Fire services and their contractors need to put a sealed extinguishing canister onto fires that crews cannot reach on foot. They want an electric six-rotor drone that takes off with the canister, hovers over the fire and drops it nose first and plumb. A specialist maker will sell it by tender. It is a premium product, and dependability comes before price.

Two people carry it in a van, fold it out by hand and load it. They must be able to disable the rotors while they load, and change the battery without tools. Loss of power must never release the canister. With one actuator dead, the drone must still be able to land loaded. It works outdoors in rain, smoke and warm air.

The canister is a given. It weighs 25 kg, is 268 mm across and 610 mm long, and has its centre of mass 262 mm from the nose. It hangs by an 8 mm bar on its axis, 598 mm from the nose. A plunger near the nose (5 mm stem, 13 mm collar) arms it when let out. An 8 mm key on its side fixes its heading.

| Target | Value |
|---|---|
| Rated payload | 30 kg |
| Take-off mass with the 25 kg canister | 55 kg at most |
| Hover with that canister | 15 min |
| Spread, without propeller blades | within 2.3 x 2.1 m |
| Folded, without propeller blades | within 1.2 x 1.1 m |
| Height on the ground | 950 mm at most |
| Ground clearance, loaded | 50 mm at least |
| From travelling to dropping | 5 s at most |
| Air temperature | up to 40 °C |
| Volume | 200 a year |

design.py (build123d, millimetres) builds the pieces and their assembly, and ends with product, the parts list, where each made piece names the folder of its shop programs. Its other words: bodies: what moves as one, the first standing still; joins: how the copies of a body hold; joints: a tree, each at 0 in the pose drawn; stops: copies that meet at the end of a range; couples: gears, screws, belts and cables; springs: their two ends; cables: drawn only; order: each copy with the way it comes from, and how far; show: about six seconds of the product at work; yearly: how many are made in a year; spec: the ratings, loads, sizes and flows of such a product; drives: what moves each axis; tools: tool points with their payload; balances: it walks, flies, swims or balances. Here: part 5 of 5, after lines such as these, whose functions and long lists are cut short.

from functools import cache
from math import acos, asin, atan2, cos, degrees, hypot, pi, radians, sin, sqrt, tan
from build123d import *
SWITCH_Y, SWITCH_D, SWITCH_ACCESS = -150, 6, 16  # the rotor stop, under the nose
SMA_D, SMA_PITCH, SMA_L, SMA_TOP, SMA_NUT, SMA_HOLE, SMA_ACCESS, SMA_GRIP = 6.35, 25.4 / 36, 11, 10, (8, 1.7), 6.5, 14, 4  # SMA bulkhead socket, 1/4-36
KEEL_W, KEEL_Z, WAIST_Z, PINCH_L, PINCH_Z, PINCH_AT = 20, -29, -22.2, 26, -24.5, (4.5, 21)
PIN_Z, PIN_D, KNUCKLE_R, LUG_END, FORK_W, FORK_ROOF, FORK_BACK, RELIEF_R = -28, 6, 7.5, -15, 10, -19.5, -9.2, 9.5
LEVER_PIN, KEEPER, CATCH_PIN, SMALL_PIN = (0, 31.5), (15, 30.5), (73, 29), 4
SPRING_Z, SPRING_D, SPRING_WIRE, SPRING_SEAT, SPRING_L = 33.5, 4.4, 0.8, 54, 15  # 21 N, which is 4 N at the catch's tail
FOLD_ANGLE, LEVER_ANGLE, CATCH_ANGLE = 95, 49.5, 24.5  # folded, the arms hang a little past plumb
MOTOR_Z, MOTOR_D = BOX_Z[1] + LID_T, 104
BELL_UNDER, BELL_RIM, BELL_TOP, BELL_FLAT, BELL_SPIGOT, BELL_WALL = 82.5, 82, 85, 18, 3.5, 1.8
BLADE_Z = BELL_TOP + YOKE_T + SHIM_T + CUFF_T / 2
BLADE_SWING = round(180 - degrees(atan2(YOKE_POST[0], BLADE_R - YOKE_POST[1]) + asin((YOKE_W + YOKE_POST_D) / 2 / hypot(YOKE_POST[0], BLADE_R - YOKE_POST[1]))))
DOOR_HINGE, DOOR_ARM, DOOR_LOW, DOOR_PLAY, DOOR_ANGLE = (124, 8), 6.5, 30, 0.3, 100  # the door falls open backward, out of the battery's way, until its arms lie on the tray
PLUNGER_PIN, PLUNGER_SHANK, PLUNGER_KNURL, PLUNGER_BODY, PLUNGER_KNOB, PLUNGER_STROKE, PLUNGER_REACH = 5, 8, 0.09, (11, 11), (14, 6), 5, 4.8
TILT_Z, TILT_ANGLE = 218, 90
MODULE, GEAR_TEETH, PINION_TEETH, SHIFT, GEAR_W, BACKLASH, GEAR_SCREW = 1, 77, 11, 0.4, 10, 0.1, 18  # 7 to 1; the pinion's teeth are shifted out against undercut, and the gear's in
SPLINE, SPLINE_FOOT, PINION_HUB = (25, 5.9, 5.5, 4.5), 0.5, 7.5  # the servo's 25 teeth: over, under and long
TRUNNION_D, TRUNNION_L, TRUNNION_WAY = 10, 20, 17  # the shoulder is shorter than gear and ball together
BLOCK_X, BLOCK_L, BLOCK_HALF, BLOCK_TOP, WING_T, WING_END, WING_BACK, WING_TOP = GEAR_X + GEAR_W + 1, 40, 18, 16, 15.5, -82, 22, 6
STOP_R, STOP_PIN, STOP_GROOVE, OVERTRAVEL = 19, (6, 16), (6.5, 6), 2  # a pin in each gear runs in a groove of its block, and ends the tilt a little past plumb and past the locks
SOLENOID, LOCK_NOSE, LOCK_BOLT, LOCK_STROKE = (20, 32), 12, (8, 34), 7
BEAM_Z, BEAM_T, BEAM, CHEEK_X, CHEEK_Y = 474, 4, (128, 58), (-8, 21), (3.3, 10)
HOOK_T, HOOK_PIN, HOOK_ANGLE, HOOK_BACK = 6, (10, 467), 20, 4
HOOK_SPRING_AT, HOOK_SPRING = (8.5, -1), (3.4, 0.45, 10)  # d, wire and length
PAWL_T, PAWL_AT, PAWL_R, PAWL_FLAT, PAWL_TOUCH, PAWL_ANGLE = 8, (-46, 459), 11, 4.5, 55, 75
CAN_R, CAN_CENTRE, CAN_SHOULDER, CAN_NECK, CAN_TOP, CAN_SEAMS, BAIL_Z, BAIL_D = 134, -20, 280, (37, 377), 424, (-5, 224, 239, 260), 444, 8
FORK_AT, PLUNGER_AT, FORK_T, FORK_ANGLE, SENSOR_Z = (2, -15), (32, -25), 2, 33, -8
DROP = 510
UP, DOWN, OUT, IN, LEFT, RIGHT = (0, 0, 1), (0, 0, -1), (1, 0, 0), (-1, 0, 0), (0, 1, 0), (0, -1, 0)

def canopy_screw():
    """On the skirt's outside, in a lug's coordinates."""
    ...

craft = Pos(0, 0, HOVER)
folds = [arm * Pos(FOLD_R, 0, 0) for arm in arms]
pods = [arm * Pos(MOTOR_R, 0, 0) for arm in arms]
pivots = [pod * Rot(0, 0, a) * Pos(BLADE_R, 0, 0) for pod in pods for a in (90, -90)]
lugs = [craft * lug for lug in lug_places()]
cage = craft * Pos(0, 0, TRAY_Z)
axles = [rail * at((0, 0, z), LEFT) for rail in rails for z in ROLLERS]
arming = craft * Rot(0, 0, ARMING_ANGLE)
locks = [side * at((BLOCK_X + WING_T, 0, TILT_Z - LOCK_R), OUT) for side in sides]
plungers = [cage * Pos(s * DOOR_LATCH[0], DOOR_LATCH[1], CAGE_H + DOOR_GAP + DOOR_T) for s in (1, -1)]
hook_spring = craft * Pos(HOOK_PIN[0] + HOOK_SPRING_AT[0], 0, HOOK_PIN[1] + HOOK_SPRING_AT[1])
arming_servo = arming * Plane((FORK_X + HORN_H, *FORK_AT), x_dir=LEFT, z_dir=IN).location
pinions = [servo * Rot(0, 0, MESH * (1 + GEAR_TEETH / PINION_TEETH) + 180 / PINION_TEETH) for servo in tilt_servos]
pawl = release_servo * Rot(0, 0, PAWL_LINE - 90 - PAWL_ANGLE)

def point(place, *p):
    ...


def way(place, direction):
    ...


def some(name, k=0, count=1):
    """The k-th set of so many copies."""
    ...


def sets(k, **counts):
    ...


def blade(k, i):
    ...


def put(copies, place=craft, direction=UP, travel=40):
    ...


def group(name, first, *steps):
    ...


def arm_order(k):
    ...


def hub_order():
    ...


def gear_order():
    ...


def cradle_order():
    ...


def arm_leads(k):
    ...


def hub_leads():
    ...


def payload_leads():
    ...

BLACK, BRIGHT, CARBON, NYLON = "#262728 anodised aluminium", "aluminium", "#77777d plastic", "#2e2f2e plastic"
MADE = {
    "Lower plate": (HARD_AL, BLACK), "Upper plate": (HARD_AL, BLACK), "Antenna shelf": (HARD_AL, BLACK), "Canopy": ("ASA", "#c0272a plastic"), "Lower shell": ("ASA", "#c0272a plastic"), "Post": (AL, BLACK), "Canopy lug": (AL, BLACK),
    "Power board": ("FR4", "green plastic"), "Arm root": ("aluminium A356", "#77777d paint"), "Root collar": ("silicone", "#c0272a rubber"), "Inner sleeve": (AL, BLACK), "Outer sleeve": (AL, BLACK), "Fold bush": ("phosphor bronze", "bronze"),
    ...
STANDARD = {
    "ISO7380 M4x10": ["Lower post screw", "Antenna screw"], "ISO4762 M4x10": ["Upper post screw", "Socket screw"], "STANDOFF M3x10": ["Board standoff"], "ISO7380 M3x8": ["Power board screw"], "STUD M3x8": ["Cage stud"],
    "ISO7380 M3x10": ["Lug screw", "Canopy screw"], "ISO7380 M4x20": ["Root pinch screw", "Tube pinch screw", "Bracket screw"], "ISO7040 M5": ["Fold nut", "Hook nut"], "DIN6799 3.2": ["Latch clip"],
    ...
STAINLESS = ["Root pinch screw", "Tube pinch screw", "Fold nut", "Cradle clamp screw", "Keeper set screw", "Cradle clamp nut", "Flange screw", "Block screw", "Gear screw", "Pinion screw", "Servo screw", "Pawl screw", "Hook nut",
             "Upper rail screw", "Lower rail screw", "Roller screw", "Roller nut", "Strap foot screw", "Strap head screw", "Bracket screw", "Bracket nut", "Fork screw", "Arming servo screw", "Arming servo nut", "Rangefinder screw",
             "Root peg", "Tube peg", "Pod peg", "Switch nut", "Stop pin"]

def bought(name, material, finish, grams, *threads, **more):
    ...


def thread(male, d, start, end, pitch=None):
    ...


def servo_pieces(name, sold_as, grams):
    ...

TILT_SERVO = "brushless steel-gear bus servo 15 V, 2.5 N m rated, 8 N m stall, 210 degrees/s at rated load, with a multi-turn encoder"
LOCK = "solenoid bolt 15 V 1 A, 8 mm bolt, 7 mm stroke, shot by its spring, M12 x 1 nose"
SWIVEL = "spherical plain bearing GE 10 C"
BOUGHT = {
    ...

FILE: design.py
    "Antenna nut": bought("SMA panel nut 1/4-36", "brass", "gold", 0.3, thread(False, SMA_D, (0, 0, 0), (0, 0, SMA_NUT[1]), SMA_PITCH)),
    **{name: bought("spring pin ISO 8752 4 x 28", "stainless steel 420", "stainless steel", 1.6) for name in ("Leg pin", "Tee pin")},
    "Battery pad": bought("self-adhesive EPDM foam pad 20 x 25 x 4", "foam", "black rubber", 0.3), "Slide strip": bought("self-adhesive polycarbonate strip 12 x 1, cut to 256", "PC", "black plastic", 3.7),
    "Side strip": bought("self-adhesive foam strip 6 x 5 with a slick skin, cut to 220", "foam", "black rubber", 1), "Roof strip": bought("self-adhesive foam strip 10 x 11 with a slick skin, cut to 220", "foam", "black rubber", 3),
    "Fold pin": bought("shoulder screw ISO 7379 6 x 20 M5", "steel", "stainless steel", 8, thread(True, 5, (0, 0, -KEEL_W), (0, 0, -KEEL_W - 9.5))),
    "Hook pin": bought("shoulder screw ISO 7379 6 x 20 M5", "steel", "stainless steel", 8, thread(True, 5, (0, 0, -2 * CHEEK_Y[1]), (0, 0, -2 * CHEEK_Y[1] - 9.5))),
    "Trunnion": bought("shoulder screw ISO 7379 10 x 20 M8", "steel", "stainless steel", 25, thread(True, 8, (0, 0, -TRUNNION_L), (0, 0, -TRUNNION_L - 13))),
    "Trunnion bearing ring": bought(SWIVEL, "steel", "stainless steel", 5), "Trunnion bearing ball": bought(SWIVEL, "steel", "chrome", 7),
    "Lock solenoid": bought(LOCK, "steel", "zinc steel", 72, thread(True, LOCK_NOSE, (0, 0, 0), (0, 0, -WING_T), 1)), "Lock bolt": bought(LOCK, "steel", "stainless steel", 13),
    "Safety screw": bought("knurled screw DIN 464 M4 x 20", "stainless steel 303", "stainless steel", 9, thread(True, 4, (0, 0, 0), (0, 0, -20))),
    "Rotor stop switch": bought("sealed toggle switch with locking lever, 60 V 1 A", "brass", "chrome", 6, thread(True, SWITCH_D, (0, 0, 0), (0, 0, 8), 0.75)),
    "Arm socket": bought("XT60 board socket, lying", "PA6", "yellow plastic", 4), "Arm plug": bought("XT60 plug", "PA6", "yellow plastic", 4), "Battery plug": bought("latching anti-spark two-pole battery plug 150 A, 300 A peak", "PA6", "black plastic", 45),
    "Battery": bought("smart lithium battery 14S 51.8 V 32 Ah with BMS, fuse and thermistor", "ABS", "#1c1d1f plastic", 7000),
    "Flight controller": bought("flight controller 5 V 3 W with three IMUs and barometer", "aluminium", "#33363a paint", 90), "Radio": bought("2.4 GHz control and data radio 5 V 8 W with fan and two MMCX antenna sockets", "aluminium", BLACK, 85),
    "Satellite receiver": bought("GNSS receiver with compass 5 V 0.5 W", "ABS", "black plastic", 35), "Bus hub": bought("CAN hub 5 V", "ABS", "black plastic", 25), "Power module": bought("power module 100 V to 5 V 6 A", "aluminium", BLACK, 35),
    "Servo regulator": bought("servo regulator 100 V to 15 V 15 A, with ideal diode and a switched outlet", "aluminium", BLACK, 45),
    "Tilt servo": bought(TILT_SERVO, "aluminium", "#4a4442 paint", 85), "Tilt servo output": bought(TILT_SERVO, "steel", "stainless steel", 3, thread(False, 3, (0, 0, SPLINE_FOOT + SPLINE[3] - 0.3), (0, 0, -3))),
    **servo_pieces("Release servo", "steel-gear bus servo 15 V, 3.5 N m stall", 65), **servo_pieces("Arming servo", "steel-gear bus servo 15 V, 3.5 N m stall, sealed", 65),
    "Rangefinder": bought("laser rangefinder 40 m, 15 V 1 W", "aluminium", "#a3a097 paint", 40, *[thread(False, 3, (s * 13, 0, 0), (s * 13, 0, 6)) for s in (-1, 1)]),
    "Canister sensor": bought("inductive proximity switch M12, 8 mm range, 15 V", "brass", "chrome", 22, thread(True, 12, (0, 0, 0), (0, 0, 38), 1)), "Sensor nut": bought("sensor nut M12 x 1", "brass", "chrome", 4, thread(False, 12, (0, 0, 0), (0, 0, 4), 1)),
    "Canister": bought("air-drop extinguishing canister, 25 kg", "steel", "#d01418 paint", 25000, prop=True)}

bodies = {"frame": ["Lower plate-1"]}
joints, stops, joins, springs, drives = [], [], [], [], []
for k, (fold, pod) in enumerate(zip(folds, pods)):
    n, hand = k + 1, (1, -1)[k % 2]
    bodies[f"arm {n}"] = sets(k, Outer_sleeve=1, Fold_bush=2, Keeper_pin=1, Keeper_set_screw=1, Tube_pinch_screw=2, Tube_peg=1, Arm_tube=1, Pod_housing=1, Pod_pinch_screw=3, Pod_peg=2, Gap_pad=1, Controller_board=1, Controller_screw=4, Phase_socket=3, Phase_shroud=3, Potting=1,
                              Pod_lid=1, Pod_cap=1, Pod_cap_screw=2, Motor_base=1, Phase_sleeve=3, Phase_pin=3, Motor_screw=4, Bearing_outer_ring=2, Stator=1, Lamp_lens=1, Lamp_board=1, Lamp_screw=2, Lens_screw=1)
    bodies[f"rotor {n}"] = sets(k, Rotor_shaft=1, Bearing_inner_ring=2, Bearing_spacer=1, Shaft_washer=1, Shaft_screw=1, Rotor_bell=1, Magnet_ring=1, Blade_yoke=1, Propeller_screw=4, Blade_plate=1, Blade_washer=4, Blade_wave_washer=2, Blade_pin=2, Blade_screw=2)
    bodies[f"lever {n}"] = [f"Latch lever-{n}", f"Latch pin-{2 * n}", f"Latch clip-{2 * n}", f"Catch spring-{n}"]
    bodies[f"catch {n}"] = [f"Safety catch-{n}"]
    joints += [
        {"name": f"lever {n}", "type": "hinge", "on": "frame", "moves": f"lever {n}", "at": point(fold, LEVER_PIN[0], 0, LEVER_PIN[1]), "axis": way(fold, RIGHT), "range": [0, LEVER_ANGLE], "after": {f"catch {n}": CATCH_ANGLE}, "holds_by": [f"Safety catch-{n}", f"Outer sleeve-{n}"]},
        {"name": f"catch {n}", "type": "hinge", "on": f"lever {n}", "moves": f"catch {n}", "at": point(fold, CATCH_PIN[0], 0, CATCH_PIN[1]), "axis": way(fold, RIGHT), "range": [0, CATCH_ANGLE]},
        {"name": f"fold {n}", "type": "hinge", "on": "frame", "moves": f"arm {n}", "at": point(fold, 0, 0, PIN_Z), "axis": way(fold, LEFT), "range": [0, FOLD_ANGLE], "after": {f"catch {n}": CATCH_ANGLE, f"lever {n}": LEVER_ANGLE}, "holds_by": [f"Latch lever-{n}", f"Keeper pin-{n}"]},
        {"name": f"rotor {n}", "type": "hinge", "on": f"arm {n}", "moves": f"rotor {n}", "at": point(pod, 0, 0, MOTOR_Z), "axis": [0, 0, hand]}]
    for i in (0, 1):
        name = f"blade {n}{'ab'[i]}"
        bodies[name] = [blade(k, i)]
        joints.append({"name": name, "type": "hinge", "on": f"rotor {n}", "moves": name, "at": point(pivots[2 * k + i], 0, 0, BLADE_Z), "axis": [0, 0, 1], "range": [-BLADE_SWING, BLADE_SWING], "holds_by": [f"Blade washer-{4 * k + 2 * i + 2}", blade(k, i)]})
    stops += [{"joint": f"fold {n}", "at": angle, "between": [f"Outer sleeve-{n}", f"Inner sleeve-{n}"]} for angle in (0, FOLD_ANGLE)]
    stops += [{"joint": f"lever {n}", "at": angle, "between": [f"Latch lever-{n}", f"{sleeve} sleeve-{n}"]} for angle, sleeve in ((0, "Outer"), (LEVER_ANGLE, "Inner"))]
    stops += [{"joint": f"catch {n}", "at": CATCH_ANGLE, "between": [f"Safety catch-{n}", f"Latch lever-{n}"]}]
    springs.append({"copy": f"Catch spring-{n}", "from": [f"lever {n}", point(fold, SPRING_SEAT, 0, SPRING_Z)], "to": [f"catch {n}", point(fold, SPRING_SEAT + SPRING_L, 0, SPRING_Z)]})
    drives.append({"joint": f"rotor {n}", "by": [f"Stator-{n}", f"Magnet ring-{n}"], "rated": 5, "peak": 9.4, "speed": 3375 * 6})
    joins += [[f"{a}-{n}", f"{b}-{n}", how] for a, b, how in (
        ("Arm root", "Inner sleeve", "clamp"), ("Arm tube", "Outer sleeve", "clamp"), ("Arm tube", "Pod housing", "clamp"), ("Root collar", "Arm root", "press"),
        ("Stator", "Motor base", "glue"), ("Magnet ring", "Rotor bell", "glue"), ("Lead grip", "Inner sleeve", "press"), ("Gap pad", "Pod housing", "glue"), ("Potting", "Pod housing", "glue"))]
    joins += [[bush, f"Outer sleeve-{n}", "press"] for bush in some("Fold bush", k, 2)]
    joins += [[f"Arm plug-{n}", f"Arm socket-{n}", "press"]]
    joins += [[post, f"Arm root-{n}", "glue"] for post in some("Post", k, 4)] + [[ring, f"Motor base-{n}", "press"] for ring in some("Bearing outer ring", k, 2)] + [[f"Arm socket-{n}", "Power board-1", "solder"]]
    joins += [[copy, f"{part}-{n}", "glue"] for name, count, part in (("Shaft screw", 1, "Rotor shaft"), ("Propeller screw", 4, "Rotor shaft"), ("Blade screw", 2, "Blade yoke")) for copy in some(name, k, count)]  # threadlocker
    for i in range(3 * k + 1, 3 * k + 4):
        joins += [[f"Phase sleeve-{i}", f"Motor base-{n}", "press"], [f"Phase pin-{i}", f"Phase sleeve-{i}", "press"], [f"Phase socket-{i}", f"Controller board-{n}", "solder"], [f"Phase shroud-{i}", f"Phase socket-{i}", "press"]]
for k in range(4):
    leg, skid = f"Leg-{k + 1}", f"Skid-{k // 2 + 1}"
    joins += [[leg, part, "clamp"] for part in sets(k, Leg_socket=1, Tray_clamp=1, Tray_clamp_cap=1, Cradle_clamp=2, Tee_half=2)] + [[skid, half, "clamp"] for half in some("Tee half", k, 2)]
    joins += [[pin, half, "press"] for pin in some("Tee pin", k, 2) for half in some("Tee half", k, 2)]
    joins += [[f"Leg pin-{k + 1}", f"Leg socket-{k + 1}", "press"], [f"Foot-{k + 1}", skid, "press"], [f"Board standoff-{k + 1}", "Lower plate-1", "press"]]
joins += [[bush, "Lower plate-1", "snap"] for bush in (*some("Lower grommet", 0, 2), "Battery lead grommet-1")] + [[bush, "Upper plate-1", "snap"] for bush in some("Upper grommet", 0, 3)]
joins += [[plunger, "Cage door-1", "press"] for plunger in some("Door plunger", 0, 2)] + [[f"Trunnion snap ring-{n}", f"Trunnion block-{n}", "snap"] for n in (1, 2)]
joins += [[stud, "Battery cage-1", "press"] for stud in sets(0, Cage_stud=6, Door_nut=2)] + [[pad, wall, "glue"] for k, wall in enumerate(("Battery cage-1", "Cage door-1")) for pad in some("Battery pad", k, 4)]
joins += [[strip, "Battery cage-1", "glue"] for strip in sets(0, Slide_strip=2, Side_strip=4, Roof_strip=2)]
joins += [[box, "Upper plate-1", "glue"] for box in ("Flight controller-1", "Radio-1", "Power module-1", "Bus hub-1", *some("Servo regulator", 0, 2))]  # on foam tape, which is not drawn
joins += [["Satellite receiver-1", "Antenna shelf-1", "glue"], ["Battery plug-1", "Battery-1", "press"]]
joins += [[f"{a}-{n}", f"{b}-{n}", "press"] for n in (1, 2) for a, b in (("Trunnion bearing ring", "Trunnion block"), ("Pinion bearing outer ring", "Trunnion block"), ("Stop pin", "Tilt gear"))]

bodies["cradle"] = sets(0, Upper_hoop=1, Lower_hoop=1, Trunnion=2, Trunnion_bearing_ball=2, Tilt_gear=2, Stop_pin=2, Gear_screw=4, Roller_rail=6, Upper_rail_screw=6, Lower_rail_screw=6, Roller_screw=18, Roller_nut=18, Strap=4, Strap_foot_screw=4, Strap_head_screw=4,
                        Release_beam=1, Hook_pin=1, Hook_nut=1, Release_servo=1, Servo_bracket=1, Sensor_bracket=2, Bracket_screw=6, Bracket_nut=6, Arming_servo=1, Arming_servo_screw=4, Arming_servo_nut=4,
                        Rangefinder=1, Rangefinder_screw=2, Canister_sensor=1, Sensor_nut=2, Hook_spring=1, Safety_screw=1) + some("Servo screw", 2, 4)
bodies |= {f"pinion {k + 1}": sets(k, Tilt_servo_output=1, Tilt_pinion=1, Pinion_bearing_inner_ring=1, Pinion_screw=1) for k in (0, 1)} | {f"lock {n}": [f"Lock bolt-{n}"] for n in (1, 2)}
bodies |= {"pawl": sets(0, Release_servo_horn=1, Release_pawl=1, Pawl_screw=2), "hook": ["Release hook-1"], "fork": sets(0, Arming_servo_horn=1, Arming_fork=1, Fork_screw=2), "canister": ["Canister-1"]}
bodies |= {"door": ["Cage door-1", *some("Door plunger", 0, 2), *some("Battery pad", 1, 4)]} | {f"plunger {n}": [f"Door plunger pin-{n}"] for n in (1, 2)}
unlocked, locked = ({f"lock {n}": stroke for n in (1, 2)} for stroke in (LOCK_STROKE, 0))
joints += [
    {"name": "tilt", "type": "hinge", "on": "frame", "moves": "cradle", "at": point(craft, 0, 0, TILT_Z), "axis": list(IN), "range": [-OVERTRAVEL, TILT_ANGLE + OVERTRAVEL], "after": unlocked},  # level and locked, without power, for take-off, transit and landing
    *[{"name": f"lock {k + 1}", "type": "slide", "on": "frame", "moves": f"lock {k + 1}", "at": point(lock, 0, 0, 0), "axis": way(lock, UP), "range": [0, LOCK_STROKE]} for k, lock in enumerate(locks)],
    *[{"name": f"pinion {k + 1}", "type": "hinge", "on": "frame", "moves": f"pinion {k + 1}", "at": point(pinions[k], 0, 0, 0), "axis": list(IN)} for k in (0, 1)],
    {"name": "door", "type": "hinge", "on": "frame", "moves": "door", "at": point(cage, 0, *DOOR_HINGE), "axis": list(IN), "range": [0, DOOR_ANGLE], "after": {f"plunger {n}": PLUNGER_STROKE for n in (1, 2)}, "holds_by": ["Door plunger pin-1", "Battery cage-1"]},
    *[{"name": f"plunger {k + 1}", "type": "slide", "on": "door", "moves": f"plunger {k + 1}", "at": point(plunger, 0, 0, 0), "axis": list(UP), "range": [0, PLUNGER_STROKE]} for k, plunger in enumerate(plungers)],
    {"name": "arming", "type": "hinge", "on": "cradle", "moves": "fork", "at": point(arming_servo, 0, 0, 0), "axis": way(arming, OUT), "range": [0, FORK_ANGLE]},
    {"name": "release", "type": "hinge", "on": "cradle", "moves": "pawl", "at": point(pawl, 0, 0, 0), "axis": list(RIGHT), "range": [0, PAWL_ANGLE]},
    {"name": "hook", "type": "hinge", "on": "cradle", "moves": "hook", "at": point(craft, HOOK_PIN[0], 0, HOOK_PIN[1]), "axis": list(RIGHT), "range": [0, HOOK_ANGLE], "after": {"release": PAWL_ANGLE}, "holds_by": ["Release pawl-1", "Release hook-1"]},
    {"name": "drop", "type": "slide", "on": "cradle", "moves": "canister", "at": point(craft, 0, 0, TILT_Z), "axis": list(DOWN), "range": [0, DROP], "comes_out": True,
     "after": {"arming": FORK_ANGLE, "release": PAWL_ANGLE, "hook": HOOK_ANGLE}, "holds_by": ["Release hook-1", "Canister-1"]}]
for k, axle in enumerate(axles):
    bodies[f"roller {k + 1}"] = some("Roller", k)
    joints.append({"name": f"roller {k + 1}", "type": "hinge", "on": "cradle", "moves": f"roller {k + 1}", "at": point(axle, 0, 0, 0), "axis": way(axle, UP)})
springs.append({"copy": "Hook spring-1", "from": ["cradle", point(hook_spring, 0, 0, HOOK_SPRING[2])], "to": ["hook", point(hook_spring, 0, 0, 0)]})
stops += [{"joint": "hook", "at": HOOK_ANGLE, "between": ["Release hook-1", "Release beam-1"]}, *[{"joint": "tilt", "at": angle, "between": ["Stop pin-1", "Trunnion block-1"]} for angle in (-OVERTRAVEL, TILT_ANGLE + OVERTRAVEL)]]
stops += [{"joint": "door", "at": DOOR_ANGLE, "between": ["Cage door-1", "Battery tray-1"]}]
drives += [{"joint": "tilt", "by": ["Tilt servo-1", "Tilt servo output-1"], "rated": 34, "peak": 108, "speed": 30},
           *[{"joint": f"lock {n}", "by": [f"Lock solenoid-{n}", f"Lock bolt-{n}"], "rated": 5, "peak": 12, "speed": 100} for n in (1, 2)],
           {"joint": "release", "by": ["Release servo-1", "Release servo horn-1"], "rated": 1.7, "peak": 3.5, "speed": 400},
           {"joint": "arming", "by": ["Arming servo-1", "Arming servo horn-1"], "rated": 1.7, "peak": 3.5, "speed": 400}]
spin = lambda turns: {f"rotor {n}": 360 * turns for n in range(1, 7)}

product = {
    "name": "Firefighting hexacopter",
    "yearly": 200,
    "balances": True,
    "pieces": {**{name: {"folder": name.lower().replace(" ", "_"), "material": material, "finish": finish} for name, (material, finish) in MADE.items()},
               **{name: {"bought": size, **({"finish": "stainless steel"} if name in STAINLESS else {})} for size, names in STANDARD.items() for name in names}, **BOUGHT},
    "bodies": bodies, "joins": joins, "joints": joints, "stops": stops, "springs": springs, "drives": drives,

    "couples": [{"follows": f"pinion {n}", "drive": "tilt", "ratio": -GEAR_TEETH / PINION_TEETH, "between": [f"Tilt pinion-{n}", f"Tilt gear-{n}"]} for n in (1, 2)],
    "tools": [{"on": "Release hook-1", "at": point(craft, 0, 0, 108), "payload_kg": 30}],  # the rated load, at the canister's centre of mass
    # 51.8 V (58.8 full), 125 A in loaded hover, 300 A at full thrust: battery with BMS and fuse, anti-spark plug (the isolator), two 25 mm2 leads, power board. Its clamp holds surges under 100 V, which all that it feeds bears.
    #   Rotors 1 to 6, each 21 A in hover and 50 A at its full 150 N (6 N m): 60 A fuse, XT60 (30 A, 60 A peak), two 6 mm2 leads through the arm, controller board with 28 A of ripple capacitors, three shrouded bullet plugs.
    #   Each controller measures its current and its bridge's heat. It holds the phases to 84 A (9.4 N m, in spin-up) and the supply to 50 A, and takes its speed from the flight controller by the grey lead.
    # 12 V 0.5 A from each controller board: its gate drivers, and the lamp board by the thin red and black pair.
    #   This rail runs only while the orange run core is live: power board, 0.25 A fuse, rotor stop switch (closed at RUN), 33 kOhm for each arm, 1.4 mA. An open switch, plug or core is a stop, and a short touches one arm only.
    #   While it drives its rotor, each controller holds its own rail up, so no fault of switch or core stops a rotor in flight; it reports a dead core by the grey lead. In flight the radio's motor stop sets all speeds to zero.
    # 15 V 15 A from each servo regulator, with the servo bus, down a leg. Right: tilt servo, arming servo, rangefinder. Left: tilt servo, release servo, canister sensor.
    #   A red lead joins the two behind their diodes, so that either feeds all. Each one's switched outlet draws its side's lock, 1 A, by a lead of its own.
    # 5 V 6 A from the power module: flight controller, and through it the radio with its fan, the bus hub and the satellite receiver, by the white and black leads on the deck. Two brown coaxial leads join the radio to its antennas under the hub.
    # Thin leads are drawn as one cable for all their cores, without their plugs and ties
    "cables": [*[cable for k in range(6) for cable in arm_leads(k)], *hub_leads(), *payload_leads()],
    "order": [*hub_order(), *gear_order(), *cradle_order(), *[step for k in range(6) for step in arm_order(k)],
              put("Canopy-1", travel=130), *[put(f"Canopy screw-{k + 1}", lug * canopy_screw(), UP, 20) for k, lug in enumerate(lugs)],
              put("Battery-1", craft, LEFT, 280), group("door", "Cage door-1", put(some("Battery pad", 1, 4), craft, RIGHT, 10), *[put(sets(k, Door_plunger=1, Door_plunger_pin=1), travel=10) for k in (0, 1)]),
              {"put": ["@door"], "path": [[0, 0, PLUNGER_STROKE], [0, 40, 0]]}, put("Door screw-1", craft, OUT, 12), put("Door screw-2", craft, IN, 12), put("Battery plug-1", craft, LEFT, 20),
              put("Canister-1", craft, DOWN, DROP)],  # with pawl and arming fork open; the bail swings the sprung hook aside, and it shuts behind
    "show": [{"move": {**spin(turns), **move}, "seconds": seconds, "steady": True} for turns, seconds, move in (
        (0.5, 0.25, unlocked), (6.5, 3, {"tilt": TILT_ANGLE}), (7, 0.25, locked), (7.5, 0.25, unlocked), (13.5, 3, {"tilt": 0}),
        (14, 0.25, {"arming": FORK_ANGLE, "release": PAWL_ANGLE, **locked}), (14.5, 0.25, {"hook": HOOK_ANGLE}), (16, 0.75, {"drop": DROP}))],
    "spec": {"grams": 24000, "volts": 52, "watts": 6000, "run_hours": 0.25,
             "loads": [{"on": "Release hook-1", "newtons": 300, "way": list(DOWN), "at": point(craft, 0, 0, BAIL_Z)}, {"on": "Rotor shaft-1", "newtons": 155, "way": list(UP), "at": point(pods[0], 0, 0, BELL_TOP)}]},  # the payload; full thrust
}
